**Background**

A household brand wants a robot vacuum cleaner for flats with hard floors and short carpet. Its buyers run it daily while they are out. They want dust, crumbs and hair picked up and hard floors damp-wiped in the same pass. They will not pay for a premium machine.

**Goals**

- Pass under furniture with 85 mm of clearance and between chair legs 370 mm apart.
- Clean a strip at least 120 mm wide at 0.25 m/s, and fetch dirt from 40 mm outside its own outline toward a room's corner.
- Run 1.9 hours per charge at an average of 16.5 W in the normal mode. Recharge overnight, within 8 hours.
- Hold 400 ml of dirt and 100 ml of water.
- Cross door sills of 15 mm.
- Stop before stairs, and notice furniture at a push of 5 N or less.
- Let the user clear hair from the floor brush without tools, and change wearing parts and battery with one screwdriver.

**Constraints**

- 50,000 a year; factory cost no more than €55 each, without tooling.
- Mass up to 2.6 kg, empty.
- Nominal supply 14.4 V, as in the brand's other cleaners.
- It uses the brand's present dock: 19 V, 0.6 A, two contacts 65 mm apart, 52 mm behind the cleaner's front edge and about 10 mm above the floor, with 38 kHz guide beams. The same charger also has a 5.5 x 2.1 mm plug.
- Indoor use at 5 to 40 °C, among hair, grit and damp.
- IEC 60335-2-2 for the cleaner and IEC 62133 for the battery.

The designer's answer:

**What the floor asks for**

The energy is 16.5 W × 1.9 h = 31.4 Wh. At the mass limit the cleaner weighs 25.5 N. I take carpet drag as a fifth of that, 5.1 N, so each wheel of 32.5 mm radius needs 0.08 N m. The hardest moment is a sill, where the nose must be pushed up a ramp by tyre grip alone.

**Finding the way without a turret**

A scanning laser turret adds about 20 mm. On a body 75 high that makes 95, against furniture with 85 of clearance, and it is among the dearest parts I could buy. I use a gyroscope, wheel encoders, infrared sensors and a bumper instead. The price is a less exact map.

**A round body, filled from nose to tail**

The body is 330 across, with the drive wheels 4.5 mm behind its middle, so it turns almost within its own outline. From the nose come caster, battery, blower, roller and a rear drawer that holds bin and tank.

Four 18650 cells in series give 14.4 V. A flat row of 18.5 mm cells is 74 by 70, but only about 50 mm lies free between caster well and blower. So the cells lie two by two, 37 high, with the main board above them.

A bin lifted out through the top would need an outer lid. With 121 cm² of plan, each 5 mm of height lost costs 60 ml. The bin therefore slides out to the rear and takes the tank with it.

Water and dirt sit behind the axle. 120 g of water about 104 mm behind the axle takes 0.12 N m off the caster. A steel bar of 110 x 20 x 12 (205 g), 101 mm ahead of the axle, puts 0.20 N m back.

**Wheels that keep their grip**

Each gear case is also the suspension arm, so there is no separate sliding carriage. It swings 21° on a 3 mm pin, which lets the wheel drop 20 mm. A long tension spring pulls with about 8.8 N, 44.3 mm above the pivot. With the wheel 54.5 mm away, that gives 8.8 × 44.3 / 54.5 = 7.2 N per tyre, or 63% of the weight for both.

Three stages (12:42, 12:42, 12:60) give 61:1. The motor's 3.5 mN m becomes about 0.15 N m at 70% efficiency. I rate the wheel at 0.1, against 0.08 needed. At 90 rpm the cleaner runs 0.31 m/s. At the peak of 0.3 N m the last mesh carries 0.3 / 0.018 = 17 N, about 27 MPa at the root of a 3.5 mm face.

**Getting over a sill**

On the empty cleaner, caster and mop pad carry at most 23 − 14.4 = 8.6 N. As the climb begins, a 30° ramp with friction of 0.3 then needs up to 9 N of push. Tyres at 0.8 grip give 11.5 N, while the motors could give 18. A 45° ramp would need 16 N and the tyres would spin, so the skid before the caster and the caster's front cheeks slope at 30°.

**Brushing, sucking and wiping**

The roller has three rubber blades, 144 long, between three rows of tufts. The tufts reach 1 mm below floor level and the blades 0.2. One gear stage and a toothed belt make 7:1. The motor's 8 mN m gives about 0.045 N m at 80%, at some 1,130 rpm. The driven end runs in two ball bearings, the slower side brushes in plain moulded bores.

Each side brush sweeps a radius of 79.5. Its three 12:42 stages give 43:1, so 0.9 mN m at the motor becomes about 0.025 N m at 65% efficiency. Both gearboxes are the same, turned toward their own side, and only the motor's wiring is swapped.

Air passes the roller slot, bin, pleated filter and duct to a bought 18 W, 1,500 Pa blower, and leaves through slots in the rear skirt.

A pump would meter the water, but it brings a hose, a driver and cost. Four felt wicks feed the pad instead. They cannot be shut off, so the pad stays wet while the cleaner is parked, and wets any carpet it crosses. That stays open: the tank needs a shut-off and the pad a lift, or the brand must accept a pad taken off by hand. I have no answer yet.

**Feeling furniture and stairs**

The half-ring bumper moves 4 mm against two leaves of 0.3 mm stainless 301. Each of the four wings bends over 28 mm at 0.41 N/mm. In a square knock they push with 1.2 N at rest and 6.2 N at full travel, at about 475 MPa, about half the 965 MPa yield of full-hard strip. Fatigue is still to be worked out. Two long-lever switches must trip well before the end.

Three cliff sensors look down at the nose and at ±57.6°. The side ones lie 83 mm ahead of the axle line, which leaves 0.27 s at full speed. Head-on, the caster follows the nose sensor by 42 mm, or 0.14 s.

**Fifty thousand sets of plastic**

This volume pays for injection moulds.

- **ABS** makes chassis, shell, bumper, bin and tank. The chassis has a 2.5 mm floor and 2 mm side walls, with 0.6 to 1° of draft and about 3° where mould halves meet on tall faces.
- **PA6-GF30** makes the arms and the roller's drive case, which hold gear centres under load.
- **Acetal and nylon** gears need no grease. Nearly all meshes pair one with the other.
- **Dark polycarbonate** makes window and cliff lenses, **TPE** the tyres moulded onto their hubs.
- Gaskets and wicks are die-cut. Leaves and charging pads are stamped.

Cost decides the gear set: one cluster gear serves six places and one motor pinion four. Motors, blower, battery, filter, bearings, switches, belt and mop cloth are bought.

**Leads that move with the arms**

All plugs but the battery's sit round the board's edges, and leads with different pin-outs get different plugs. When an arm drops, its motor socket moves 2 × 19.9 × sin 10.5° = 7.3 mm. The six-core lead therefore hangs in a loop beside the pivot. The top shell's sensor leads are long enough to plug with the shell held 70 mm up.

A 4 A fuse and the power switch lie in the battery's circuit, and a 1 A fuse protects the charging input.

**Building it and opening it again**

Arms, gearboxes, roller drive, top and rear module are built on the bench. The chassis takes pads, sensors, caster and bar, then roller housing, brush gearboxes and wheel modules, then blower, duct and board. The shell closes with six screws from below, and bumper and strip follow.

The user unlatches the guard and slides the roller 5.3 mm endwise to free it. Each side brush has one screw, the battery hatch two.

**Check against the brief**

- Furniture and chair legs: met; 75 high (75.5 with the button up) under 85, and about 331 over the buffer between legs 370 apart.
- Strip and speed: met; 144 mm of blade for 120, and 0.31 m/s for 0.25.
- Picking up and wiping: to be tested; the wicks' flow is still to be worked out.
- Corner reach: met; about 47 mm, for 40, at 49° from the nose. Straight to the side it is only 14.
- Running time: to be tested. A fresh pack gives 14.4 × 2.2 / 16.5 = 1.92 h on paper, only 1% over the target. There is no reserve for ageing, and full suction shortens it. Cells of 2.6 Ah would give 2.27 h and should replace these.
- Charging: to be tested; 2.2 Ah / 0.45 A = 4.9 h plus the taper, about 6 h, or about 7 h with cells of 2.6 Ah.
- Dirt: about 470 ml inside by geometry; usable filling to be tested.
- Water: met by geometry; the tank holds about 120 ml, but the filler's neck stands 0.8 mm inside it and can trap air during filling. Over 164 cm² that is 13 ml, which leaves 107 for the 100 asked. A neck of 1.6 would trap 26 and leave only 94. The low neck gives the plug a seat just 1.2 mm long, which is to be tested for leaks; a longer one needs a shallower recess.
- Sills: to be tested. A 15 mm sill first meets the bumper's sloping strip and may trip a switch. As the nose rises, the wheels drop and their springs press less, so grip falls. At 0.8 grip a smooth wheel climbs a square edge of just 32.5 × (1 − cos 38.7°) = 7 mm, so the tyres' 1.7 mm blocks must hook onto the sill; if they slip, they must be deepened.
- Stairs: to be tested forwards, not met in reverse. Nothing looks down at the rear, so if it reversed freely it could back off a step onto someone below. The control is to hold reversing to the track just driven forward, but isn't in the model yet. Set on the dock by hand, the cleaner has no such track, and instructions to keep it away from steps don't remove the hazard. It stays open until a cliff sensor looks down at the rear, through a gap in the tank and the mop pad.
- Push on furniture: to be tested; about 3 N expected at the nose. A side knock turns the switch lever only 4°, half as far; if that doesn't trip it, the bumper's ribs must reach further in.
- Hair: met; the roller comes out without tools.
- Wearing parts and battery: to be tested. The side brushes have 2.2 mm screws and the hatch 2.6, and one screwdriver must fit both, so they need the same cross recess. Worn tyres need the top shell off.
- Mass: met; 2.34 kg of 2.6.
- Supply and dock: met by layout; pads 65 apart, 52.5 behind the front edge and 9.6 above the floor, two 38 kHz receivers and a side socket.
- Temperature, grit, damp and both standards: to be tested.
- Cost: not costed; every part must be priced against the €55 before release. No turret, no pump, shared gears and equal brush gearboxes serve it.

Two further weak spots remain. The foam at the bin's ports pushes the bin back onto its catch and loses about 1 of 3.4 mm of squeeze there; if it leaks, the catch needs less play. The large chassis may warp, which must be worked out before its mould is cut.

design.py (build123d, millimetres) builds the pieces and their assembly, and ends with product, the parts list, where each made piece names the folder of its shop programs. Its other words: bodies: what moves as one, the first standing still; joins: how the copies of a body hold; joints: a tree, each at 0 in the pose drawn; stops: copies that meet at the end of a range; couples: gears, screws, belts and cables; followers: pushed along until they touch; rolls: how it runs on the floor; springs: their two ends; cables: drawn only; order: each copy with the way it comes from, and how far; show: about six seconds of the product at work; along: threaded on before the wire is fixed; bends: pressed aside as the other moves; limbs: a latch, tab or flap that bends as part of its piece; yearly: how many are made in a year; spec: the ratings, loads, sizes and flows of such a product; drives: what moves each axis. Part 1 of 4:

FILE: design.py
"""Round robot vacuum cleaner, 330 x 75. It stands on its wheels with the nose toward -y; +x is its left."""
import math
from functools import cache

from build123d import *


# Moulding
WALL, SIDE, THIN = 2.5, 2, 1.6  # floors, side walls, small cases
DRAFT, FINE_DRAFT, SHUT_OFF = 1, 0.6, 3
CORNER, THIN_CORNER, ROOT = 1, 0.8, 0.5  # inside radii: between walls, in small cases, at the roots of ribs
SEAM_GAP = 0.3  # round covers that lie in the belly
RUNNING, SLIDING = 0.16, 0.12  # play of moulded bearings; of gears on their pins and of keys in their sockets
PILOT, CLEAR, BOSS = 2, 3, 5.4  # for 2.6 screws for plastics
SMALL_PILOT, SMALL_CLEAR, BIG_PILOT = 1.7, 2.5, 2.3  # for 2.2 and 2.9 screws
SIDES = (1, -1)

# Body
RIM_R, BODY_R, NOSE_R = 165, 161, 153
HEIGHT = 75
FLOOR, LEDGE, SEAM = 10, 16, 46  # belly, its raised rim, the top of the chassis
RAMP_R, LEDGE_R = 120, 143.6
WAIST_Y, STEP_Y = 11, 72.7
SHOULDER_X, SHOULDER_Y = 156.3, 2.5  # it fills the gap behind the bumper's ends
BAY_X, BAY_Y = 82.4, 71  # room for the bin
CEILING, ROOF, PANEL_R = 71, 73, 145  # top shell
JAMB_Y, JAMB_ANGLE = 134, 58  # bevel on the edges of the bin's mouth
SKIRT_Y, SKIRT_Z = -24, 64  # the shell's skirt is short behind the bumper
VENT_ANGLES, VENT_TOP = range(18, 54, 4), 60  # exhaust slots
LEAF_ANGLE, LEAF_SCREW_R, GUSSETS = 28.5, 141, (8.5, 16)
WALL_JOINS = (152.5, -11), (82.5, 71), (42, -86)  # where tall walls meet in the chassis
LEAF_PEGS, LEAF_PEG_D, LEAF_TAIL = (134, 149.5), 2, 131  # radii of the pegs that locate a leaf, and of its inner end
SHELL_SCREWS = [(148.5, 15), (92.5, 84)]
PORT_ANGLE, PORT_R, PORT_Z, PORT_HALF = 142, 155.2, 31, 22  # recess for switch and socket
ROCKER_AT, JACK_AT = -9, 12.5
BUTTON_Y, BUTTON_D, BUTTON_TRAVEL, BUTTON_PLAY = -72, 22, 0.25, 0.5
WEIGHT_SIZE, WEIGHT_AT, WEIGHT_SCREW_X = (110, 20, 12), (0, -96.8, 29.3), 42  # it keeps the caster down when tank and bin are full

# Bumper
BUMPER_Z, BUMPER_END_Y, BUMPER_TRAVEL, BUMPER_SCREW_R = 18.5, 3, 4, 160.6
BUMPER_FLOAT = 2  # to each side
BUMPER_WALL, BUMPER_LIP, BAND_PROUD = 2.2, 73.2, 0.65
BUMPER_SCREW_ANGLES = (LEAF_ANGLE - 11.7, LEAF_ANGLE + 11.7, 82.6)
STRIP_R, STRIP_Z, STRIP_SEAT = 149.5, 13.3, 16.9
SKID_ANGLES, SKID_R = (25.2, 76.7), 157
WINDOW_Z, WINDOW_ARC, EYE_ARC = (47, 64), 68, 64
BUFFER_ARC, BUFFER_PROUD, TIP_R, TIP_AT = 85, 0.8, 28, (137.1, -10)  # behind the rubber buffer the ends curve in
BUFFER_Z = (27, 33)
HOOK_Y, HOOK_DEPTH, HOOK_Z = -10, 5.8, 30  # interlocking ribs that keep the bumper from leaving or spreading
LEAF_T, LEAF_R, LEAF_HALF, LEAF_NECK, LEAF_Z, LEAF_BEND = 0.3, 155.3, 35, 9, (35, 42), 1.8  # free; the bumper bends its tips in by 0.8
BUMP_ANGLE, BUMP_RIB_R, BUMP_SWITCH_R, BUMP_SWITCH_ASIDE = 44.5, 157.6, 147.7, 13.6  # a knock on the nose turns a lever 8 degrees, one on the side 4

# Sensors, pads, battery, board
SENSOR_ANGLES, CLIFF_R = (0, 57.6, -57.6), 147
LENS_L, LENS_W, LENS_FLOOR, LENS_TOP = 19, 6.2, 17.2, 26.5
IR_L, IR_W, IR_OFFSET, IR_PITCH = 22, 8, 0.9, 9  # infrared board
EYE_R, EYE_Z = 144, 56  # forward sensors
NOSE_EYE_R, NOSE_L, NOSE_W, BEACON_X, BAFFLE_X = 140, 40, 10, 13.3, 9.7  # the board at the nose also has the two receivers that find the dock
PAD_X, PAD_Y, PAD_W, PAD_L, PAD_T, PAD_TAB = 32.5, -112.5, 16, 19, 0.4, 11
HATCH_X, HATCH_Y, HATCH_SCREW, TONGUE_X = 72.2, (-87, -33), (55, -99), 35
CELL_D, PACK_L, PACK_AT = 18.5, 70, (-7, -64.75)
BATTERY_X, BATTERY_Y, BATTERY_TOP, BATTERY_HEADER = 48, (-83.8, -45.7), 50.85, (39, -65)
BATTERY_SOCKET, BATTERY_SOCKET_SIZE = (44, -65, 17.5), (16, 10, 6)  # in the end of the bay, just inside the hatch
BOARD_X, BOARD_Y, BOARD_Z, BOARD_T = 56, (-108, -34), 58, 1.6
BOARD_SCREWS, BOARD_REST = [(-43, -49.5), (43, -49.5), (-43, -81), (43, -81), (0, -82)], (0, -48)
BOARD_PEG, BOARD_PEG_HOLE, BOARD_PEG_TOP = (23, -58), 5, 60  # it stands through the board, so that the chassis's gate on its tip is free
SIDE_SOCKETS = {"wheel": -51, "drop": -62.5, "eye": -72.5, "cliff": -84.5, "brush": -96}  # along the board's edges
FRONT_SOCKETS = {"right bump": -38, "front eye": -2, "front cliff": 12.5, "pads": 24, "left bump": 38}
REAR_SOCKETS = {"roller": -43.4, "jack": -34.7, "switch": -26, "blower": -15, "bin": 50}

# Gears: module, teeth of pinion and wheel
MODULE, PINION, WHEEL, SHIFT, BACKLASH = 0.5, 12, 42, 0.3, 0.08
OUT_MODULE, OUT_WHEEL = 0.6, 60
STAGE, OUT_STAGE = MODULE * (PINION + WHEEL) / 2, OUT_MODULE * (PINION + OUT_WHEEL) / 2
FACE, PINION_FACE, GEAR_PIN, PIN_L = 2.4, 3, 2, 10

# Drive wheels; places on an arm are (y, z), its levels are x
TYRE_R, TYRE_X, BLOCKS, HUB_R = 32.5, (104, 121), 22, 28
AXLE = (4.5, TYRE_R)
PIVOT, ARM_ANGLE, ARM_DROP = (-50, 23), 159, 21
ARM_IN, ARM_RIM, ARM_OUT, ARM_R, ARM_BIG_R = 121.6, 127.4, 134.5, 13, 20.6
ARM_SCREWS = [(-11, 17), (20, 48), (-44.5, 36)]
SLEEVE_X, TOE = 103, 7
SPRING_X, SPRING_Y, SPRING_Z, HORN = 128.9, (-44.3, 38), 67.3, 3  # between a horn on the arm and one on the housing
ARM_PEG, PEG_D, PEG_X = (-17.8, 50.6), 6, 139.2  # it lands on the chassis when the wheel drops
SPRING_LENGTH = SPRING_Y[1] - SPRING_Y[0] - 0.15
OUT_LEVEL, SECOND_LEVEL, FIRST_LEVEL = 123.5, 127.3, 130  # inner faces of the three wheels
ARM_PIN_X = (123.6, 121.6)  # feet of the first and the second gear's pin
HEX_X, HEX_AF = (108.3, 113.6), 6.6
WELL_X, WELL_Y = (102.5, 126, 141), (-30.3, 28, 44)
COVER_X, COVER_Y = 74.2, (-69, -19)
COVER_GATE_Y, COVER_GATE_W, VESTIGE = -29, 4, 0.5  # the chassis is relieved for what is left of the cover's gate
COVER_SCREWS = [(79.5, -63.5, 10.2), (96, -23.3, 12.2), (139, -44.5, 18)]
DECK, HOUSING_TOP, HOUSING_X = 26, 68.5, 142
HOUSING_SCREWS = [(100, -64), (95.5, -10.5), (114, 51.5)]
DROP_SWITCH = (110, -60, 14)
LOOP_X, LOOP_Z, LOOP_R = (65, 77), 30, 5.5  # legs, bottom and bends of the slack loop in the motor's lead, beside the pivot

# Side brushes
BRUSH_X, BRUSH_Y, BRUSH_R, BRUSH_TURN, BRUSH_HUB_D = 100, -88, 78, 188, 23
MOUND, MOUND_R, MOUND_Z = (95, -81), 29, 7
BRUSH_ROOF, BRUSH_ARM_R, BRUSH_ARM_Z, BRUSH_HEX_Z, BRUSH_HEX_AF = 11.5, 21.5, 4.4, (6.2, 10.4), 4.8
BUNDLE_KNEE, BUNDLE_TIP = 22.5, BRUSH_R + 1.5
BOX_ANGLE, BOX_Z, BOX_R = 210, (19, 31.4), 12.7  # gearbox
BOX_TRAIN = (-29.4, 78.6, -29.4)  # bearings from axis to axis; the gears that do not mesh clear each other by 1.4
BOX_EARS = [(-15.6, 0), (29.8, 16.5), (29.8, -16.5)]
BOX_LEVELS, BOX_PIN_Z = (20.9, 23.7, 26.4), (21, 18.6)

# Caster
CASTER_Y, CASTER_WELL_D, CASTER_ROOF, CASTER_TOP = -112.5, 43, 27, 37
CASTER_R, CASTER_W, TRAIL = 10, 17, 7.5
SKID_Z, CHEEK_Z, SKID_SLOPE = 6.5, 3.5, 30  # a sill rides down the skid, then down the cheeks, to the roller
STEM_D, STEM_HEAD, STEM_Z, CLIP_GROOVE = 4, 6.4, (19.8, 21, 39.7), (3.2, 37.1, 37.8)  # groove for a DIN 6799 clip

# Main roller; places on its drive are (y, z), its levels are x
ROLLER_X, ROLLER, CORE_R, CORE_HALF, BLADE_HALF, TWIST, ROWS = 4, (44, 19.5), 8.5, 74, 72, 70, 3
ROLLER_R, BLADE_R = ROLLER[1] + 1, ROLLER[1] + 0.2  # the tufts bend against the floor by 1 as they pass; the blades just wipe it
TUFT_PITCH, TUFT_D, TUFTS = 4.9, 2, 14  # in each half of a row
STUD_PITCH, STUD_D, STUDS, CORE_BORE, CAP_DEPTH = 14.5, 2.5, 5, 11.6, 5.5  # studs hold the blades in the core
CHAMBER_X, CHAMBER_Y, CHAMBER_TOP = (-78.2, 82), (22.6, 66.3), 41
BLOCK_X, BLOCK_W = (82, 89), 16  # bearing block
GUARD_X, GUARD_Y, GUARD_Z = (-79.5, 97), (15.5, 72.5), 5
MOUTH_X, MOUTH_Y, MOUTH_NOTCH = (-73, 81), (28, 59.5), (4, 67, 7.3)  # the front lip is cut back from, to, up to
LATCH_X, LATCH_W, LATCH_LEDGE, GUARD_HOOK_X, GUARD_HEEL_Y = (-54, 71), 18, 17, (-42, 50), 68
ROLLER_SCREWS = [(-32, 17), (40, 17), (90, 61)]
DRIVE_X, DRIVE_Y = (-99.6, -82.2, -80.2), (30.7, 61)
BELT_PITCH, BELT_TEETH, BELT_W, BELT_X, PULLEYS, BELT_SPAN = 2, 55, 6, -91, (16, 32), 30.58  # GT2 belt
BELT_ANGLE, MOTOR_ANGLE = 101, 161
DRIVE_SCREWS = [(17, 33), (57.2, 47.5), (56.8, 58)]
SQUARE, SQUARE_LEAD, JACK_PIN_L = 5, 0.8, 16
SQUARE_L, SQUARE_CHAMFER = 5.5, 0.3  # the roller slides toward its idle end to come out of the socket
BIG_BEARING, BIG_BEARING_X, SMALL_BEARING, SMALL_BEARING_X = (10, 19, 5), -86.4, (4, 7, 2.5), -98.4  # 6800 and MR74 ball bearings
ROLLER_BUSH = (3, 6, 4)  # sintered bush

# Air path
PORT_X, DIRT_Z, AIR_Z, BULKHEAD_Y = (-26, 34), (27, 41), (57.8, 67.3), 68.2
BLOWER, BLOWER_Z, BLOWER_EAR, BLOWER_SEAT, BLOWER_INLET = (25, -9), (36, 53.2), 36, 22.5, 26
SLEEVE_D = 3.5  # spacers that the blower's screws are tightened on
DUCT_Z, DUCT_END_Y, DUCT_SCREWS = 56.2, 64.3, [(-26, 40), (44.5, 40)]
DUCT_EAR_R, DUCT_EAR_ANGLES = 36, (160, 340)  # two more screws clamp the gasket on the blower
BIN_SWITCH, GASKET_LAND, PORT_GASKET = (58, 66.6, 47), 69, 8

# Rear module
BIN_X, BIN_Y, BIN_R, BIN_Z, BIN_WALL, BIN_CORNER = 84, 73.6, 160.5, (15.7, 68.3), 2.1, 1.8
FILTER_X, FILTER_Y, FILTER_Z = (-46, 54), (79, 117.7), (45.5, 57.5)  # the well for the filter
TAPE_W, TAPE_T, TAPE_GAP, SPOUT_WALL, LEAD_IN = 3, 2, 1.45, 1.4, 1.2  # foam tape and the gap that it seals
LID_LATCH_ANGLE, LID_LATCH_L, LID_BARB, SCOOP = 16, 10, 0.7, (18, 6)  # the lid clicks shut at the rear, over finger scoops
LID_HOOK_X, LID_HOOK_LIP = 65, 1.4  # and hinges on two hooks at the front
CATCH_X, CATCH_Y, CATCH_TRAVEL, CATCH_WING_Z, CATCH_SPRING_Y, CATCH_SPRING_Z = 9, 151, 2.5, 58, 154, (12, 28)
TANK_X, TANK_Y, TANK_Z, MOP_T = 137, 73, (4.4, 6.2), 4
HOOK_TAPES, HOOK_TAPE_W, HOOK_TAPE_T = [(90, (83, 88.5), 0), (62, (86, 122), -35)], 15, 1  # length, middle, angle; under the mop pad
AIR_HOLE = (105, 95)  # in the top of the tank
NOTCH_X, NOTCH_Y, LATCH_SCREW = (21, 33), 138, (15, 145)
WATER_PORTS, WATER_PORT_Y, WATER_PORT = (-69, -33, 33, 69), 102, (11, 6)
FILLER, FILLER_D, FILLER_NECK = (45, 141), 22, 0.8  # a higher neck traps more air as the tank is filled
BIN_PEGS = [(-70, 90), (70, 90)]
BIN_GATE, BASE_GATE = (0, 112), (0, 108)


# ---------------------------------------------------------------- places
def polar(r, angle, about=(0, 0)):
    return about[0] + r * math.cos(math.radians(angle)), about[1] + r * math.sin(math.radians(angle))


def ahead(r, angle):
    """The point at radius r, so many degrees left of the nose."""
    return polar(r, angle - 90)


def facing(angle):
    """Turns what is drawn at the nose to that bearing."""
    return Rot(0, 0, angle)


def both(points):
    return [(side * p[0], *p[1:]) for side in SIDES for p in points]


def box_place(side):
    """A side brush's gearbox: origin on the brush, x toward its motor."""
    return Location((side * BRUSH_X, BRUSH_Y, 0), (0, 0, 90 + side * (BOX_ANGLE - 90)))


SECOND_PIN, FIRST_PIN, DRIVE_MOTOR = (polar(OUT_STAGE + k * STAGE, ARM_ANGLE, AXLE) for k in range(3))
PEG_DROPPED = polar(math.dist(ARM_PEG, PIVOT), math.degrees(math.atan2(ARM_PEG[1] - PIVOT[1], ARM_PEG[0] - PIVOT[0])) - ARM_DROP, PIVOT)
BOX_SECOND = polar(STAGE, BOX_TRAIN[0])
BOX_FIRST = polar(STAGE, BOX_TRAIN[1], BOX_SECOND)
BOX_MOTOR = polar(STAGE, BOX_TRAIN[2], BOX_FIRST)
JACKSHAFT = polar(BELT_SPAN, BELT_ANGLE, ROLLER)
ROLLER_MOTOR = polar(STAGE, MOTOR_ANGLE, JACKSHAFT)
LEAF_SCREW = ahead(LEAF_SCREW_R, LEAF_ANGLE)
BUMPER_SCREWS = both([ahead(BUMPER_SCREW_R, a) for a in BUMPER_SCREW_ANGLES])
BLOWER_SCREWS = [(BLOWER[0] + side * BLOWER_EAR, BLOWER[1]) for side in SIDES]
DUCT_EARS = [polar(DUCT_EAR_R, a, BLOWER) for a in DUCT_EAR_ANGLES]
WEIGHT_SCREWS = both([(WEIGHT_SCREW_X, WEIGHT_AT[1])])
EYES = [(0, NOSE_EYE_R, NOSE_L, NOSE_W), *[(a, EYE_R, IR_L, IR_W) for a in SENSOR_ANGLES[1:]]]  # bearing, radius and size of each forward board
LID_LATCHES = [facing(180 + side * LID_LATCH_ANGLE) * Pos(0, -BIN_R) for side in SIDES]  # on the bin's wall, -y outward
BOX_SCREWS = [tuple((box_place(side) * Pos(*ear)).position)[:2] for side in SIDES for ear in BOX_EARS]
PORT = Plane((*polar(PORT_R, PORT_ANGLE), PORT_Z), x_dir=(*polar(1, PORT_ANGLE + 90), 0), z_dir=(*polar(1, PORT_ANGLE), 0))
SWITCH_PITCH, SWITCH_T, SWITCH_HINGE, SWITCH_LEVERS, SWITCH_LIFT, SWITCH_TRAVEL = 6.5, 5.8, (-5.4, 5.3), (10.8, 26), 12.5, 10.5
BUMP_SWITCHES = [facing(side * BUMP_ANGLE) * Location((side * BUMP_SWITCH_ASIDE, -BUMP_SWITCH_R, SEAM), (0, 0, 180)) for side in SIDES]


# ---------------------------------------------------------------- sketches
def outline(*corners):
    """A polygon; a third number rounds that corner."""
    with BuildSketch() as sketch:
        Polygon(*[c[:2] for c in corners], align=None)
        for x, y, radius in (c for c in corners if len(c) > 2):
            fillet(sketch.vertices().sort_by_distance((x, y, 0))[0], radius)
    return sketch.sketch


def rect(x0, x1, y0, y1, radius=0, grow=0):
    with BuildSketch() as sketch:
        with Locations(((x0 + x1) / 2, (y0 + y1) / 2)):
            size = abs(x1 - x0) + 2 * grow, abs(y1 - y0) + 2 * grow
            RectangleRounded(*size, radius + grow) if radius else Rectangle(*size)
    return sketch.sketch


def discs(d, *centres):
    with BuildSketch() as sketch:
        with Locations(*[c[:2] for c in centres or [(0, 0)]]):
            Circle(d / 2)
    return sketch.sketch


def ovals(length, width, *centres):
    with BuildSketch() as sketch:
        with Locations(*centres or [(0, 0)]):
            SlotOverall(length, width)
    return sketch.sketch


def hexagon(flats):
    with BuildSketch() as sketch:
        RegularPolygon(flats / 2, 6, major_radius=False)
    return sketch.sketch


def wrap(*circles):
    """The taut outline round circles (x, y, radius), listed anticlockwise."""
    pairs = list(zip(circles, circles[1:] + circles[:1]))
    normals = [math.degrees(math.atan2(b[1] - a[1], b[0] - a[0]) - math.acos((a[2] - b[2]) / math.dist(a[:2], b[:2]))) for a, b in pairs]
    with BuildSketch() as sketch:
        with BuildLine():
            for (a, b), before, after in zip(pairs, normals[-1:] + normals, normals):
                ThreePointArc(*[polar(a[2], before + f * ((after - before) % 360), a) for f in (0, 0.5, 1)])
                Line(polar(a[2], after, a), polar(b[2], after, b))
        make_face()
    return sketch.sketch


def rounded(shape, radius, *near):
    with BuildSketch() as sketch:
        add(shape)
        fillet([sketch.vertices().sort_by_distance((*p, 0))[0] for p in near], radius)
    return sketch.sketch


def eased(shape, radius):
    """A plan with all its outer corners rounded."""
    with BuildSketch() as sketch:
        add(shape)
        offset(amount=-radius)
        offset(amount=radius)
    return sketch.sketch


def handed(shape, side):
    return shape if side > 0 else shape.mirror(Plane.YZ)


@cache
def teeth(module, count):
    """Involute teeth of 20 degrees, one on +x. Pinions are shifted out, wheels in."""
    shift, alpha, pitch = SHIFT if count == PINION else -SHIFT, math.radians(20), module * count / 2
    base, tip, root = pitch * math.cos(alpha), pitch + module * (0.95 + shift), pitch - module * (1.25 - shift)
    involute = lambda a: math.tan(a) - a
    half = lambda r: math.degrees((module * (math.pi / 2 + 2 * shift * math.tan(alpha)) - BACKLASH / 2) / (2 * pitch) + involute(alpha) - involute(math.acos(min(base / r, 1))))
    flank = (root, (max(root, base) + tip) / 2 - 0.1 * module, tip)
    edges = []
    for k in range(count):
        at, following = k * 360 / count, (k + 1) * 360 / count
        edges += [Edge.make_three_point_arc(*[polar(r, at - half(r)) for r in flank]), Edge.make_line(polar(tip, at - half(tip)), polar(tip, at + half(tip))),
                  Edge.make_three_point_arc(*[polar(r, at + half(r)) for r in flank[::-1]]), Edge.make_line(polar(root, at + half(root)), polar(root, following - half(root)))]
    return Face(Wire(edges))


def pulley_teeth(count):
    """GT2 grooves, one on +x."""
    r = count * BELT_PITCH / (2 * math.pi) - 0.28
    groove = [(-0.76, 0), (-0.56, 0.52), (-0.26, 0.78), (0.26, 0.78), (0.56, 0.52), (0.76, 0)]
    return outline(*[polar(r - depth, k * 360 / count + math.degrees(along / (r + 0.28))) for k in range(count) for along, depth in groove])


# ---------------------------------------------------------------- features, for use inside BuildPart
def prism(shapes, z0, z1, slope=DRAFT):
    """Sketches that lie at z0 and narrow by their draft on the way to z1."""
    solids = []
    for face in (f for shape in (shapes if isinstance(shapes, list) else [shapes]) for f in shape.faces()):
        solid = Solid.extrude(Pos(0, 0, z0) * face, (0, 0, z1 - z0))
        walls = [f for f in solid.faces() if abs(f.normal_at().Z) < 0.5]
        solids.append(solid.draft(walls, Plane((0, 0, z0), z_dir=(0, 0, z1 - z0)), slope) if slope else solid)
    return solids


def spun(profile, centres=((0, 0),), arc=360):
    """A profile of (r, z) turned about upright axes; an arc is centred on the nose."""
    solid = Solid.revolve((Plane.XZ * outline(*profile)).face(), arc, Axis.Z).rotate(Axis.Z, -90 - arc / 2)
    return [Pos(*c[:2]) * solid for c in centres]


def lying(plane, solids):
    return [plane * solid for solid in solids]


def pad(shapes, z0, z1, slope=DRAFT):
    add(prism(shapes, z0, z1, slope))


def pocket(shapes, z0, z1, slope=DRAFT):
    add(prism(shapes, z0, z1, slope), mode=Mode.SUBTRACT)


def remove(solids):
    add(solids, mode=Mode.SUBTRACT)


def nooks(*levels, room=False):
    """The sharp inside edges so far, or those at these heights. On a room that will be cut away they are outside edges."""
    first, found = {}, ShapeList()
    for face in faces():
        for edge in face.edges():
            other = first.setdefault(edge, face)
            if other is not face and (not levels or any(all(abs((edge @ u).Z - z) < 0.001 for u in (0, 0.5, 1)) for z in levels)):
                turn = face.normal_at(edge @ 0.5).cross(other.normal_at(edge @ 0.5)).dot(edge % 0.5)
                if (turn if room else -turn) > 0.4:
                    found.append(edge)
    return found


def upright(edge):
    return abs((edge % 0.5).Z) > 0.9


def within(x, y):
    """Picks the edges whose middles lie between these bounds, on either side."""
    return lambda edge: x[0] <= abs((edge @ 0.5).X) < x[1] and y[0] < (edge @ 0.5).Y < y[1]


def footed(solids, floor, radius):
    """Walls, ribs and posts as they stand on a floor at that height, with a fillet round their feet."""
    with BuildPart() as standing:
        add(solids)
        pad(discs(3 * RIM_R), floor, floor - 1, 0)
        fillet(nooks(floor), radius)
        split(bisect_by=Plane.XY.offset(floor))
    return standing.solids()


def pilots(centres, z0, z1, d=PILOT):
    """Cored holes with a lead-in at z0; those for screws have draft."""
    way, taper = math.copysign(0.3, z1 - z0), abs(z1 - z0) / 200 if d in (PILOT, SMALL_PILOT, BIG_PILOT) else 0
    remove(spun([(0, z0), (d / 2 + 0.3, z0), (d / 2 + taper, z0 + way), (d / 2 - taper, z1), (0, z1)], centres))


def pegs(place):
    """Two pegs that locate a microswitch."""
    return lying(place, spun([(0, -0.5), (0.94, -0.5), (0.94, 4.2), (0.6, 4.6), (0, 4.6)], both([(SWITCH_PITCH / 2, 0)])))


def other_hand(part, plane):
    with BuildPart() as mirrored:
        add(part.mirror(plane))
    return mirrored.part


# ---------------------------------------------------------------- chassis
def body_plan(inset=0):
    half = [(SHOULDER_X - 1.5 * inset, SHOULDER_Y + inset), (SHOULDER_X - 1.5 * inset, WAIST_Y - 2 + inset), (200, WAIST_Y + 20 + inset), (200, 200)]
    plan = discs(2 * (NOSE_R - inset)) + (discs(2 * (BODY_R - inset)) & outline(*half, *[(-x, y) for x, y in half[::-1]]))
    return rounded(plan, 2.8 - inset, *both([(BODY_R, WAIST_Y)]))


def ramp(lift):
    """What the belly loses toward the nose."""
    rise = (LEDGE - FLOOR) / (LEDGE_R - RAMP_R)
    with BuildPart() as lost:
        add(spun([(RAMP_R - 8, FLOOR - 8 * rise), (LEDGE_R, LEDGE), (RIM_R + 5, LEDGE), (RIM_R + 5, FLOOR - 8 * rise)], arc=220))
        remove(lying(Plane.YZ, prism(outline((BUMPER_END_Y - 4, LEDGE + 3), (WAIST_Y + 3, FLOOR - 3), (99, FLOOR - 3), (99, LEDGE + 3)), -200, 200, 0)))
    return Pos(0, 0, lift) * lost.part


@cache
def belly(inside):
    """The chassis as one solid body, or the room inside its skin."""
    wall, side = WALL * inside, SIDE * inside
    plan = rounded(body_plan(side) - rect(-BAY_X, BAY_X, BAY_Y, 200, grow=side), 3.2 - 0.7 * side, *both([(BAY_X, 138)]))
    with BuildPart() as mounds:
        add(spun([(0, MOUND_Z + wall), (MOUND_R - 8, MOUND_Z + wall, 12), (MOUND_R - side / 2, FLOOR + 0.1 + wall), (MOUND_R + 1.5 - side, LEDGE + 1 + wall), (0, LEDGE + 1 + wall)], both([MOUND])))
        add(prism(discs(2 * (LEDGE_R - 0.6 - side)), LEDGE + 2 + wall, 0, 5), mode=Mode.INTERSECT)
    with BuildPart() as skids:  # the ramp before the caster runs on round its well; a lower one lies before each pad
        for shape, low in ((wrap((0, CASTER_Y, CASTER_WELL_D / 2 + SIDE - side), (-10.3, -142, 4 - side), (10.3, -142, 4 - side)), SKID_Z), ([rect(s * 16, s * (45 - side), -150, PAD_Y - 8) for s in SIDES], FLOOR + 0.6)):
            foot = LEDGE_R - 0.3 - (LEDGE - low) / math.tan(math.radians(SKID_SLOPE))
            cone = spun([(0, low + wall), (foot, low + wall, 6), (LEDGE_R - 0.3, LEDGE + wall), (LEDGE_R - 0.3, LEDGE + 1 + wall), (0, LEDGE + 1 + wall)])[0]
            add([solid & cone for solid in prism(shape, low + wall - 0.5, LEDGE + 2 + wall, -10)])
    with BuildPart() as body:
        pad(plan, SEAM, FLOOR + wall)
        remove(ramp(wall))
        pocket(rect(-200, 200, STEP_Y - side, 200), FLOOR - 1, LEDGE + wall)
        add([mounds.part, skids.part])
        pad([rect(s * (PAD_X - 12.5), s * (PAD_X + 11.5), PAD_Y - 13, PAD_Y + 12, 4, -0.8 * side) for s in SIDES], FLOOR + wall, LEDGE + wall, -10)  # plinths of the pads
    return body.part


@cache
def skin():
    with BuildPart() as shell:
        add(belly(False))
        remove(belly(True))
    return shell.part


def hatch_plan(grow=0):
    ears = [rect(x - 8.3, x + 8.3, y - 4.3, HATCH_Y[0] + 12, 4, grow) for x, y in both([HATCH_SCREW])]
    return rect(-HATCH_X, HATCH_X, *HATCH_Y, 12, grow) + ears


def well_plan(grow=0):
    """The opening for a wheel, its motor and its cover."""
    g, c = grow, grow + SEAM_GAP
    plan = outline((COVER_X - c, COVER_Y[0] - c, 2 + c), (122 + c / 3, COVER_Y[0] - c), (126 + c / 3, -66 - c), (160, -66 - c), (160, -22 + c), (WELL_X[2] + g, -22 + c), (WELL_X[2] + g, WELL_Y[1] + g, 5 + g),
                   (WELL_X[1] + g, WELL_Y[1] + g), (WELL_X[1] + g, WELL_Y[2] + g), (WELL_X[0] - g, WELL_Y[2] + g), (WELL_X[0] - g, COVER_Y[1] + c), (COVER_X - c, COVER_Y[1] + c, 5 + c))
    return plan & discs(2 * (NOSE_R - 2.5 + 0.8 * g))


def roller_well_plan(grow=0):
    wells = [(GUARD_X[0] - SEAM_GAP, CHAMBER_X[1], *CHAMBER_Y), (0, GUARD_X[1] - 1.5, ROLLER[0] - 9, ROLLER[0] + 9), (DRIVE_X[0] - 0.5, 0, DRIVE_Y[0] - 0.5, DRIVE_Y[1] + 0.5)]
    return Sketch() + [rect(*w, grow=grow) for w in wells]


def port_recess(reach=12):
    """The recess for the switch and the socket, and their holes."""
    low = LEDGE + WALL - PORT_Z
    return lying(PORT, prism(rect(-PORT_HALF, PORT_HALF, low + 0.6, SEAM - 2.6 - PORT_Z, 2), 0, reach, -1) + prism([rect(ROCKER_AT - 9.6, ROCKER_AT + 9.6, -6.5, 6.5), discs(8.2, (JACK_AT, 0))], 0.5, -2.6, 0))


def bay_notch(reach=BAY_Y + 2):
    return prism(rect(PORT_X[0] - 8.5, PORT_X[1] + 8.5, BULKHEAD_Y - 1, reach), SEAM + 1, ROLLER[1] + 1, 3)


def socket_notch():
    """Through the battery bay's roof and down its end wall: the way of the battery's socket and its lead."""
    (_, y, low), half = BATTERY_SOCKET, BATTERY_SOCKET_SIZE[1] / 2 + 0.1
    return prism(rect(BATTERY_HEADER[0] - 6, BATTERY_X + SIDE + 0.5, y - half, y + half), low, BATTERY_TOP + SIDE + 1, -SHUT_OFF)


def make_chassis():
    posts, inner = both([LEAF_SCREW, *SHELL_SCREWS]), FLOOR + WALL
    lenses = lambda grow: [facing(a) * rect(-LENS_L / 2, LENS_L / 2, -CLIFF_R - LENS_W / 2, -CLIFF_R + LENS_W / 2, 0.8, grow) for a in SENSOR_ANGLES]
    latches = lambda grow, y=3: [rect(x - LATCH_W / 2, x + LATCH_W / 2, y, 21, 1.5, grow) for x in LATCH_X]
    rebate = lambda grow: rect(*GUARD_X, GUARD_Y[0], 80, 1.5, SEAM_GAP + grow)
    with BuildPart() as chassis:
        add(belly(False))
        with BuildPart(mode=Mode.SUBTRACT):  # the room inside, less all that stands in it
            add(belly(True))
            step_ends = nooks(room=True).filter_by(upright).filter_by(within((TANK_X, RIM_R), (STEP_Y - 3, STEP_Y)))
            fillet(nooks(inner, LEDGE + WALL, room=True).filter_by(lambda edge: edge.length > 40) + step_ends, CORNER)
            pocket([hatch_plan(SEAM_GAP + THIN), rebate(3.6), *[rect(x - 9, x + 9, HATCH_Y[1] - 9, HATCH_Y[1] + 5, 2) for x in (-TONGUE_X, TONGUE_X)]], MOUND_Z, inner + WALL)
            wells = prism([handed(well_plan(SIDE), s) for s in SIDES], MOUND_Z - 1, DECK)
            remove(wells)
            remove([well.split(Plane.XZ.offset(-PIVOT[0]), Keep.BOTTOM) for well in footed(wells, inner, THIN_CORNER)])  # behind the mounds
            fillet(nooks(DECK, room=True), THIN_CORNER)
            remove(footed(prism([handed(outline((127, 44.4), (140, 44.4, CORNER), (140, 27), (142, 27), (142, 46.4), (127, 46.4)), s) for s in SIDES], inner - 1, DECK, FINE_DRAFT), inner, ROOT))
            pocket([rect(s * (WELL_X[2] + 1), s * x, y - 3.6, y + 3.6) for s in SIDES for x, y in SHELL_SCREWS[:1]], inner - 1, DECK, FINE_DRAFT)
            pocket([rect(s * (WELL_X[2] + 1), s * NOSE_R, PEG_DROPPED[0] - 0.8, PEG_DROPPED[0] + 0.8) for s in SIDES], inner - 1, DECK, FINE_DRAFT)
            pocket([roller_well_plan(SIDE), rect(GUARD_X[0] - 2, CHAMBER_X[1] + 4, CHAMBER_Y[1], BAY_Y)], FLOOR - 1, ROLLER[1])
            fillet(nooks(inner + WALL, room=True).filter_by(within((0, WELL_X[0]), (CHAMBER_Y[0] - 3, CHAMBER_Y[0]))), THIN_CORNER)
            pocket(latches(SIDE), FLOOR - 1, LATCH_LEDGE)
            remove(footed(prism(rect(-BATTERY_X, BATTERY_X, *BATTERY_Y, 3, SIDE), FLOOR, SEAM + 1), inner + WALL, CORNER))
            dome = spun([(0, SKID_Z), (CASTER_WELL_D / 2 + SIDE, SKID_Z), (CASTER_WELL_D / 2 + SIDE - 0.6, CASTER_ROOF + SIDE, 3), (4.6, CASTER_ROOF + SIDE, CORNER), (4.4, CASTER_TOP), (0, CASTER_TOP)], [(0, CASTER_Y)])
            remove(dome)
            remove(footed(dome, inner, THIN_CORNER)[0].split(Plane.XZ.offset(8 - CASTER_Y), Keep.BOTTOM))  # behind the skid
            pocket(discs(BRUSH_HUB_D + 7, *both([(BRUSH_X, BRUSH_Y)])), MOUND_Z, BRUSH_ROOF + SIDE, 2)
            fillet(nooks(MOUND_Z + WALL, room=True).filter_by(GeomType.LINE), THIN_CORNER)
            pocket(lenses(1.4), LEDGE - 1, LENS_TOP - 1)
            pocket(discs(10.6, *posts), SEAM, FLOOR, -FINE_DRAFT)
            pocket([rect(s * (NOSE_R - 1.4), s * SHOULDER_X, SHOULDER_Y, WAIST_Y + 4) for s in SIDES], SEAM, FLOOR, -FINE_DRAFT)
            pocket(discs(BOSS - 0.2, *BOX_SCREWS), BOX_Z[1] - THIN, MOUND_Z, -FINE_DRAFT)
            pocket(discs(BOSS, *both(HOUSING_SCREWS[1:])), DECK, FLOOR, -FINE_DRAFT)
            pocket(discs(BOSS, *ROLLER_SCREWS), ROLLER[1], FLOOR, -DRAFT)
            remove(footed(prism(discs(BOSS + 1, *BLOWER_SCREWS), BLOWER_SEAT, FLOOR, -DRAFT), inner, ROOT))
            pocket(discs(BOSS, *both([HATCH_SCREW])), inner + 8, FLOOR, -DRAFT)
            pocket([place * Pos(0, 0, -SEAM) * rect(x - 1.3, x + 1.3, -1.2, 5, 1) for place in BUMP_SWITCHES for x in (-SWITCH_PITCH / 2, SWITCH_PITCH / 2)], SEAM, LEDGE, -FINE_DRAFT)
            pocket([facing(s * LEAF_ANGLE) * rect(-1.1, 1.1, 0.8 - NOSE_R, -LEAF_PEGS[0] + 1.6, 1) for s in SIDES], SEAM, FLOOR, -FINE_DRAFT)  # ribs under the leaves
            remove(footed(prism(discs(BOSS - 0.4, *DUCT_EARS), SEAM, FLOOR, -FINE_DRAFT), inner, ROOT))
            pocket([discs(6.4, (x, y)) + rect(x - 0.8, x + 0.8, y - WEIGHT_SIZE[1] / 2, BATTERY_Y[0] - 1) for x, y in WEIGHT_SCREWS], WEIGHT_AT[2], FLOOR, -FINE_DRAFT)
            pocket(facing(PORT_ANGLE) * rect(PORT_R - 1.4, RIM_R, -PORT_HALF - 2.2, PORT_HALF + 2.2, 0.5), SEAM, FLOOR, -FINE_DRAFT)
            fillet(nooks(LEDGE + WALL, room=True).filter_by(within((0, RIM_R), (STEP_Y, RIM_R))), THIN_CORNER)
            remove(footed(prism([rect(-100.8, -20, -9, -7.4), rect(-21.6, -20, -32, 13), rect(-56, -54.4, -32, 2), rect(68, 69.6, -32, 2)], inner - 1, inner + 9, FINE_DRAFT), inner, ROOT))  # ribs
            pocket([handed(rib, s) for s in SIDES for rib in (rect(49, 73, -56, -54.4), rect(49, 73, -76, -74.4), rect(22, 66, -132, -130.4), rect(49, 50.6, -132, -103))], inner - 1, ROLLER[1] + 3, FINE_DRAFT)
            fillet(nooks(inner + WALL, room=True).filter_by(Axis.X).filter_by(lambda edge: BATTERY_Y[0] < edge.center().Y < BATTERY_Y[1] and edge.length > 15), ROOT)
            ribs = prism([rect(s * 101, s * 147.4, 60, 61.6) for s in SIDES] + [rect(83, 120, 104, 105.6), rect(110, 111.6, 61, 105), rect(97, 135.4, 83.2, 84.8)], inner - 1, DECK + 10, FINE_DRAFT)
            remove(footed(ribs, inner, ROOT))
            remove([rib.split(Plane.XZ.offset(-STEP_Y + 1), Keep.BOTTOM) for rib in footed(ribs[2:], LEDGE + WALL, ROOT)])
            pocket([facing(s * a) * rect(-0.8, 0.8, 0.8 - NOSE_R, 7 - NOSE_R) for s in SIDES for a in GUSSETS], LEDGE, SEAM - 4, FINE_DRAFT)
            fillet(nooks(room=True).filter_by(upright).filter_by(within((68, 74), (-134, -127))).filter_by(lambda edge: edge.center().Z < SEAM - 1), ROOT)  # beside the leaves' ribs
            fillet(nooks(inner, room=True).filter_by(within((83, 102), (27, 64))).filter_by_position(Axis.X, -RIM_R, 0), ROOT)  # round the roller's drive
            fillet(nooks(inner + WALL, room=True).filter_by(within((83, 99), (22, 57))).filter_by_position(Axis.X, 0, RIM_R), ROOT)  # and its bearing
        pad(rect(-BATTERY_X, BATTERY_X, *BATTERY_Y, 3, SIDE - (SEAM - FLOOR) * math.tan(math.radians(DRAFT))), SEAM, BATTERY_TOP + SIDE)
        pad([discs(BOSS, *BOARD_SCREWS), discs(4.2, BOARD_REST)], BOARD_Z, BATTERY_TOP + 1, -DRAFT)
        pad(discs(BOARD_PEG_HOLE - 0.8, BOARD_PEG), BOARD_PEG_TOP, BATTERY_TOP + 1, -DRAFT)
        add([peg for place in BUMP_SWITCHES for peg in pegs(place)])
        lip = RIM_R - BUMPER_WALL - BUMPER_FLOAT - 0.85
        pad([handed(rect(NOSE_R - 1.8, lip, HOOK_Y - 2.2, HOOK_Y) + rect(lip - 1.3, lip, HOOK_Y - 1, HOOK_Y + HOOK_DEPTH), s) for s in SIDES], SEAM, HOOK_Z - 2, FINE_DRAFT)
        add(spun([(0, SEAM - 0.5), (LEAF_PEG_D / 2 - 0.05, SEAM - 0.5), (LEAF_PEG_D / 2 - 0.05, SEAM + 1.4), (0.55, SEAM + 2), (0, SEAM + 2)], both([ahead(r, LEAF_ANGLE) for r in LEAF_PEGS])))
        add(spun([(BOSS / 2 + 0.2, SEAM), (4.3, SEAM), (4.2, SEAM + 2), (BOSS / 2 + 0.9, SEAM + 2), (BOSS / 2 + 0.25, SEAM + 1.2)], both(SHELL_SCREWS[:1])))  # rings that centre the shell
        add(spun([(0, SEAM), (BOSS / 2 - 0.2, SEAM), (BOSS / 2 - 0.3, DUCT_Z), (0, DUCT_Z)], DUCT_EARS))
        pad(rect(DRIVE_X[0] + 2, DRIVE_X[1], DRIVE_Y[1] + 0.6, DRIVE_Y[1] + 3.6), FLOOR, FLOOR - 1.2, 35)  # ridge behind the roller's drive
        pad(lenses(1.2), LEDGE + 1, LEDGE - 0.7, 10)  # frames of the lenses
        # wells and rebates, from below
        pocket([hatch_plan(SEAM_GAP), rebate(0)], MOUND_Z - 1, inner)
        pocket(rect(GUARD_X[0] - 0.15, GUARD_X[1] + 0.15, GUARD_HEEL_Y, 80), inner, inner + 0.9)  # room for the guard to swing in
        with BuildPart(mode=Mode.SUBTRACT):
            pad(handed(well_plan(), -1), MOUND_Z - 1, DECK - SIDE)
            fillet(nooks(DECK - SIDE, room=True), THIN_CORNER)
            mirror(about=Plane.YZ)
        pocket([rect(s * (COVER_X - SEAM_GAP - VESTIGE), s * COVER_X, COVER_GATE_Y - COVER_GATE_W / 2 - 1, COVER_GATE_Y + COVER_GATE_W / 2 + 1) for s in SIDES], FLOOR, inner - 0.5)
        way_up = outline((82, -56.5, 3), (135.5, -56.5, 3), (135.5, -30), (140.2, -30), (140.2, 27.2, 4.5), (125.2, 27.2), (125.2, 43.2), (103.3, 43.2), (103.3, -27), (82, -27, 3))
        pocket([handed(way_up, s) for s in SIDES], DECK - 3, DECK + 0.5, 0)
        stop = lambda x: [rect(s * (ARM_OUT + 0.8), s * x, PEG_DROPPED[0] - 1.5, PEG_DROPPED[0] + 1.5) for s in SIDES]  # lower stops of the arms
        add(prism(stop(WELL_X[2] + 0.6), DECK - SIDE, DECK - 7) + prism(stop(WELL_X[2] + 0.6), DECK - SIDE, DECK, 0) + prism(stop(PEG_X + 0.5), DECK, PEG_DROPPED[1] - PEG_D / 2 - 0.02))
        add([boss for x, y, z in both(COVER_SCREWS) for boss in prism(discs(BOSS, (x, y)), z + SIDE, DECK - 1, -DRAFT)] + prism(discs(BOSS, *both(HOUSING_SCREWS[:1])), DECK - 7, DECK - 1, -DRAFT))
        pocket(roller_well_plan(), FLOOR - 1, ROLLER[1] + 0.5)
        pocket(latches(0), FLOOR - 1, LATCH_LEDGE - SIDE)
        pocket(latches(-0.3, 13.1), LATCH_LEDGE - 3, LATCH_LEDGE + 0.5, 0)
        pocket(latches(-0.3, 12.3), LATCH_LEDGE - SIDE, LATCH_LEDGE - SIDE + 1, 40)  # lead-in for the guard's barbs
        with BuildPart(mode=Mode.SUBTRACT):  # the battery's bay, less the ribs at the pack's ends
            pad(rect(-BATTERY_X, BATTERY_X, *BATTERY_Y, 3), FLOOR, BATTERY_TOP, FINE_DRAFT)
            fillet(nooks(BATTERY_TOP, room=True), CORNER)
            pocket([rect(PACK_AT[0] + s * (PACK_L / 2 + 1), PACK_AT[0] + s * (PACK_L / 2 + 2), y, y + 9) for s in SIDES for y in (BATTERY_Y[0] - 1, BATTERY_Y[1] - 8)], FLOOR, BATTERY_TOP, -FINE_DRAFT)
            fillet(nooks(room=True).filter_by(upright).filter_by(lambda edge: edge.length > 30), ROOT)
        pocket([rect(x - 6.5, x + 6.5, HATCH_Y[1] - 5, HATCH_Y[1] + 3.5) for x in (-TONGUE_X, TONGUE_X)], inner, inner + 3, 0)
        pocket(discs(13, *both([(32, HATCH_Y[0])])), FLOOR - 0.5, FLOOR + 1, 20)  # finger scoops
        remove(spun([(0, SKID_Z - 1), (CASTER_WELL_D / 2, SKID_Z - 1), (CASTER_WELL_D / 2 - 0.6, CASTER_ROOF, 1), (STEM_D / 2 + 0.45, CASTER_ROOF), ((STEM_D + RUNNING) / 2, CASTER_ROOF + 0.4), ((STEM_D + RUNNING) / 2, CASTER_TOP), (0, CASTER_TOP)], [(0, CASTER_Y)]))
        remove(spun([(0, MOUND_Z - 1), (BRUSH_HUB_D / 2 + 1.6, MOUND_Z - 1), (BRUSH_HUB_D / 2 + 1.3, BRUSH_ROOF), (4.6, BRUSH_ROOF), (4.6, BRUSH_ROOF + SIDE), (0, BRUSH_ROOF + SIDE)], both([(BRUSH_X, BRUSH_Y)])))
        pocket(lenses(0), LEDGE, LENS_TOP, -FINE_DRAFT)
        pocket(lenses(0), LEDGE, LEDGE - 1, -10)
        remove(spun([(0, FLOOR - 1), (4, FLOOR - 1), (3.5, SEAM - WALL), (CLEAR / 2, SEAM - WALL), (CLEAR / 2, SEAM), (0, SEAM)], posts))
        pocket([rect(x - PAD_TAB / 2 - 0.2, x + PAD_TAB / 2 + 0.2, PAD_Y + s * (PAD_L / 2 - 0.9), PAD_Y + s * (PAD_L / 2 + 0.5)) for x in (-PAD_X, PAD_X) for s in SIDES], FLOOR - 1, inner + 0.2, 0)
        remove(port_recess() + bay_notch() + socket_notch())
        tall = nooks().filter_by(upright).filter_by(lambda edge: edge.length > 10)
        fillet([edge for x, y in WALL_JOINS for edge in tall.filter_by(within((x - 1.5, x + 1.5), (y - 1.5, y + 1.5)))], ROOT)
        # screw holes
        for x, y, z in COVER_SCREWS:
            pilots(both([(x, y)]), z + SIDE, DECK)
        pilots(both(HOUSING_SCREWS[:1]), DECK, DECK - 7)
        pilots(both(HOUSING_SCREWS[1:]), DECK, inner + 1)
        pilots(BOX_SCREWS, BOX_Z[1] - THIN, BOX_Z[0] + 1)
        pilots(ROLLER_SCREWS, ROLLER[1], inner + 1)
        pilots(BLOWER_SCREWS, BLOWER_SEAT, inner)
        pilots(both([HATCH_SCREW]), inner, inner + 8)
        pilots(BOARD_SCREWS, BOARD_Z, BATTERY_TOP)
        pilots(DUCT_EARS, DUCT_Z, DUCT_Z - 14)
        pilots(WEIGHT_SCREWS, WEIGHT_AT[2], WEIGHT_AT[2] - 9, BIG_PILOT)
    return chassis.part


def make_nose_weight():
    with BuildPart() as weight:
        Box(*WEIGHT_SIZE, align=(Align.CENTER, Align.CENTER, Align.MIN))
        pocket(discs(3.5, *both([(WEIGHT_SCREW_X, 0)])), 0, WEIGHT_SIZE[2], 0)
    return weight.part

def make_battery_hatch():
    with BuildPart() as hatch:
        pad(hatch_plan(), FLOOR + WALL, FLOOR)
        pad([rect(x - 6, x + 6, HATCH_Y[1] - 4, HATCH_Y[1] + 2.5, 1) for x in (-TONGUE_X, TONGUE_X)], FLOOR + WALL, FLOOR + WALL + 1.5)  # tongues
        remove(spun([(0, FLOOR), (2.8, FLOOR), (2.7, FLOOR + 1), (CLEAR / 2, FLOOR + 1), (CLEAR / 2, FLOOR + WALL), (0, FLOOR + WALL)], both([HATCH_SCREW])))
    return hatch.part


def cover_plan():
    plan = outline((COVER_X, COVER_Y[0], 2), (122, COVER_Y[0]), (126, -66), (160, -66), (160, -22), (WELL_X[2], -22), (WELL_X[2], WELL_Y[0], 5), (WELL_X[0], WELL_Y[0], 2.5), (WELL_X[0], COVER_Y[1]), (COVER_X, COVER_Y[1], 5))
    return plan & discs(2 * (NOSE_R - 3.1))


def drop_switch_place(side):
    x, y, z = DROP_SWITCH
    return Pos(side * x, y, z)


def wheel_cover(side):
    """It closes the belly under the motor and carries the arm's pivot and the drop switch."""
    with BuildPart() as inserts:
        pad([rect(x, x + 3.2, PIVOT[0] - 4.6, PIVOT[0] + 4.6, 1) for x in (SLEEVE_X - 3.3, ARM_RIM + 0.1)], FLOOR, PIVOT[1] + 4.3, FINE_DRAFT)
        pad(rect(DROP_SWITCH[0] - 5.5, DROP_SWITCH[0] + 5.5, DROP_SWITCH[1] - 1.6, DROP_SWITCH[1] + 1.6), DROP_SWITCH[2], MOUND_Z, -DRAFT)
        add(pegs(drop_switch_place(1)))
        add([boss for x, y, z in COVER_SCREWS for boss in prism(discs(8, (x, y)), z + SIDE, MOUND_Z, -FINE_DRAFT)])
        add(belly(True), mode=Mode.INTERSECT)
    with BuildPart() as cover:
        add(skin())
        add(prism(cover_plan(), 0, DECK, 0), mode=Mode.INTERSECT)
        pocket(rect(DROP_SWITCH[0], DROP_SWITCH[0] + 7, DROP_SWITCH[1] - 5.5, DROP_SWITCH[1] + 8), DROP_SWITCH[2] - 0.1, DECK, 0)  # level under the switch
        add(inserts.part)
        remove([hole for x, y, z in COVER_SCREWS for hole in spun([(0, 5), (2.9, 5), (2.7, z), (CLEAR / 2, z), (CLEAR / 2, z + SIDE), (0, z + SIDE)], [(x, y)])])
        remove(lying(Plane.YZ, prism(discs(3 + RUNNING, PIVOT), 90, 133, 0)))
    return cover.part if side > 0 else other_hand(cover.part, Plane.YZ)


def make_left_wheel_cover():
    return wheel_cover(1)


def make_right_wheel_cover():
    return wheel_cover(-1)


# ---------------------------------------------------------------- top
def shell_openings():
    """The bin's mouth, the gap behind the bumper and the exhaust slots."""
    vents = [facing(90 + side * (90 - a)) * rect(BODY_R - 5, BODY_R + 40, -2.3, 2.3) for side in SIDES for a in VENT_ANGLES]
    half = BIN_X + 0.8
    jamb = [(half, JAMB_Y), polar(90, JAMB_ANGLE, (half, JAMB_Y))]  # square to the skin, and leaning, where the mould's halves meet
    mouth = prism(rect(-half, half, 110, 210), SEAM - 1, CEILING - 0.3)[0] + prism(outline(*jamb, *[(-x, y) for x, y in jamb[::-1]]), SEAM - 1, CEILING - 0.3, SHUT_OFF)[0]
    return mouth.solids() + prism(rect(-210, 210, -210, SKIRT_Y), SEAM - 1, SKIRT_Z, 5) + prism(vents, SEAM - 1, VENT_TOP, 3)


def make_top_shell():
    lowered = lambda grow: discs(2 * (PANEL_R + 0.3 + grow)) + rect(-200, 200, -200, WAIST_Y - 1 + grow)
    with BuildPart() as shell:
        pad(body_plan(), SEAM, HEIGHT)
        chamfer(shell.edges().group_by(Axis.Z)[-1], 1.2)
        pocket(lowered(0), ROOF, HEIGHT + 1, 0)
        with BuildPart(mode=Mode.SUBTRACT):
            pad(body_plan(SIDE), SEAM, ROOF)
            pocket(lowered(SIDE), CEILING, HEIGHT, 0)
            fillet(nooks(CEILING, ROOF, room=True), THIN_CORNER)
            gaps = [rect(*x, 0, BAY_Y) for x in ((PORT_X[0] - 9, PORT_X[1] + 9), (BIN_SWITCH[0] - 8, BIN_SWITCH[0] + 9))]
            pocket(rect(-BIN_X - 2.2, BIN_X + 2.2, BAY_Y - 2.4, BODY_R, 2.3) - rect(-BIN_X - 0.9, BIN_X + 0.9, BAY_Y - 1.1, 200, 1) - gaps, SEAM, ROOF, -FINE_DRAFT)  # walls of the bin's bay
            fillet(nooks(CEILING, room=True).filter_by(within((0, BIN_X + 3), (BAY_Y - 4, 110))), ROOT)
        remove(shell_openings())
        pad(discs(BOSS, *both([LEAF_SCREW])), SEAM + LEAF_T, CEILING + 1, -FINE_DRAFT)
        pad(discs(BOSS, *both(SHELL_SCREWS)), SEAM, ROOF, -FINE_DRAFT)
        for angle, r, length, width in EYES:  # a slot for each end of a forward board
            slot = ((-0.8, 0), (-0.8, -1.3), (1.4, -1.3), (1.4, 3), (-0.8, 3), (-0.8, BOARD_T + 0.2), (0.1, BOARD_T + 0.2), (0.1, 0))
            pad([facing(angle) * outline(*[(s * (length / 2 + u), -r - v) for u, v in slot]) for s in SIDES], EYE_Z - width / 2, EYE_Z + width / 2, -FINE_DRAFT)
            pad([facing(angle) * rect(s * (length / 2 - 0.9), s * (length / 2 + 1.5), -r - 3.1, -r + 1.4) for s in SIDES], EYE_Z + width / 2, CEILING + 0.5, -FINE_DRAFT)
        pad([rect(s * BAFFLE_X - 0.5, s * BAFFLE_X + 0.5, 1.2 - NOSE_R, -NOSE_EYE_R - BOARD_T - 0.6) for s in SIDES], EYE_Z - NOSE_W / 2, CEILING + 0.5, -FINE_DRAFT)  # each dock receiver sees its own side
        pad([rect(-75, 75, -31.6, -30.4), *[rect(s * 74.4, s * 75.6, -112, 62) for s in SIDES]], CEILING - 1.8, CEILING + 0.5, -DRAFT)  # ribs
        pad([handed(rib, s) for s in SIDES for rib in (rect(86, 122, 72, 73.4), rect(86, 102, 100, 101.4), rect(-1, 58, -118, -116.6))], CEILING - 5, CEILING + 0.5, -DRAFT)
        fillet(nooks(CEILING).filter_by(within((0, 80), (-125, BAY_Y))), ROOT)
        pad(discs(BUTTON_D + 8.6, (0, BUTTON_Y)), CEILING, CEILING - 1.9)  # the button lies in this cup, under the panel
        pocket(discs(BUTTON_D + 5.8, (0, BUTTON_Y)), ROOF, CEILING - 0.6)
        pocket([discs(BUTTON_D - 1, (0, BUTTON_Y)), discs(8)], CEILING - 3, HEIGHT, 0)  # the small hole clears the panel's gate
        pilots(both([LEAF_SCREW]), SEAM + LEAF_T, SEAM + 11)
        pilots(both(SHELL_SCREWS), SEAM, SEAM + 11)
        pocket(discs(3.2, *both([LEAF_SCREW, SHELL_SCREWS[1]])), ROOF, SEAM + 15, FINE_DRAFT)  # cored from under the panel
    return shell.part


def make_top_panel():
    with BuildPart() as panel:
        add(spun([(0, ROOF), (PANEL_R, ROOF), (PANEL_R - 0.1, HEIGHT, 1), (0, HEIGHT)]))
        pocket(discs(BUTTON_D + 0.5, (0, BUTTON_Y)), ROOF, HEIGHT, -5)
    return panel.part


def make_button():
    r, foot, flange = BUTTON_D / 2, BOARD_Z + BOARD_T + 7, ROOF - BUTTON_PLAY
    with BuildPart() as button:
        add(spun([(0, foot), (1.6, foot), (1.7, HEIGHT - 1.6), (r - 1.6, HEIGHT - 1.6), (r - 1.5, flange - 1.3), (r + 2, flange - 1.3), (r + 2, flange), (r, flange), (r - 0.1, HEIGHT, 0.8), (0, HEIGHT)]))
    return button.part


# ---------------------------------------------------------------- bumper
def bumper_r(z):
    return RIM_R - (z - BUMPER_Z) * math.tan(math.radians(FINE_DRAFT))


def sector(heights, arc):
    """So many degrees to each side of the nose. Its sides lean, since a mould's halves meet on them."""
    low, high = heights
    return prism(outline(ahead(NOSE_R / 2, -arc), *[ahead(RIM_R + 40, f * arc) for f in (-1, -0.5, 0, 0.5, 1)], ahead(NOSE_R / 2, arc)), low - 0.5, high + 0.5, SHUT_OFF)[0]


def band(heights, depth, proud, arc):
    low, high = heights
    return (spun([(bumper_r(low) - depth, low), (bumper_r(low) + proud, low), (bumper_r(high) + proud, high), (bumper_r(high) - depth, high)], arc=200)[0] & sector(heights, arc)).solids()


def bumper_tips(inset, reach=RIM_R + 10):
    """What lies outside the curve of each end."""
    return [handed(rect(NOSE_R, reach, TIP_AT[1], BUMPER_END_Y + 5) - discs(2 * (TIP_R - inset), TIP_AT), side) for side in SIDES]


def bumper_eyes():
    """Openings behind the window. Those at the sides end square to the wall, so that it has no feather edge."""
    inner = ahead(BODY_R + 2, SENSOR_ANGLES[1])[0] - 8.5
    spans = [(-NOSE_L / 2 - 3, NOSE_L / 2 + 3), *[(side * inner, side * NOSE_R) for side in SIDES]]
    eyes = lying(Plane.XZ.offset(60), prism([rect(*x, WINDOW_Z[0] + 3, WINDOW_Z[1] - 2, 2) for x in spans], 0, 130, -FINE_DRAFT / 2))
    return [(eye & sector(WINDOW_Z, EYE_ARC)).solid() for eye in eyes]


def make_bumper():
    lip = BUMPER_LIP
    with BuildPart() as bumper:
        add(spun([(RIM_R, BUMPER_Z), (bumper_r(HEIGHT), HEIGHT, 3), (PANEL_R + BUMPER_TRAVEL + 1, HEIGHT), (PANEL_R + BUMPER_TRAVEL + 1, lip), (bumper_r(lip) - BUMPER_WALL, lip, 1), (RIM_R - BUMPER_WALL, BUMPER_Z)], arc=200))
        pad(bumper_tips(BUMPER_WALL, RIM_R - 1.9), BUMPER_Z, lip + 0.5, -FINE_DRAFT)
        pocket(rect(-200, 200, BUMPER_END_Y, 99), BUMPER_Z, HEIGHT + 1, -SHUT_OFF)
        # inside
        pad(discs(4.5, *BUMPER_SCREWS), BUMPER_Z, lip + 0.5, -FINE_DRAFT)
        pad([facing(s * a) * rect(-1.6, 1.6, -RIM_R + 1.9, -BUMPER_SCREW_R) for s in SIDES for a in BUMPER_SCREW_ANGLES], BUMPER_Z, lip + 0.5, -FINE_DRAFT)
        finger, back = NOSE_R + BUMPER_FLOAT + 0.2, HOOK_Y + HOOK_DEPTH + 0.3
        pad([handed(rect(finger, RIM_R - 1.9, back, back + 1.6) + rect(finger, finger + 1.2, HOOK_Y + 0.3, back + 1), s) for s in SIDES], HOOK_Z, lip + 0.5, -FINE_DRAFT)
        fillet(nooks().filter_by(upright).filter_by(within((finger, RIM_R), (HOOK_Y, back + 2))), ROOT)
        pad([facing(s * BUMP_ANGLE) * rect(-0.7, 0.7, -RIM_R + 1.9, -BUMP_RIB_R, 0.6) for s in SIDES], SEAM - 2, lip + 0.5, -FINE_DRAFT)  # they press the switches
        pocket(bumper_tips(0), BUMPER_Z, HEIGHT + 1, -FINE_DRAFT)
        pilots(BUMPER_SCREWS, BUMPER_Z, BUMPER_Z + 12, SMALL_PILOT)
        remove(band(WINDOW_Z, 1, 2, WINDOW_ARC + 0.1) + band(BUFFER_Z, 1, 2, BUFFER_ARC + 0.1))
        remove(bumper_eyes())
    return bumper.part


def make_bumper_window():
    with BuildPart() as window:
        add(band((WINDOW_Z[0] + 0.15, WINDOW_Z[1] - 0.15), 0.97, BAND_PROUD, WINDOW_ARC))
    return window.part


def make_bumper_buffer():
    with BuildPart() as buffer:
        add(band((BUFFER_Z[0] + 0.15, BUFFER_Z[1] - 0.15), 0.97, BUFFER_PROUD, BUFFER_ARC))
    return buffer.part
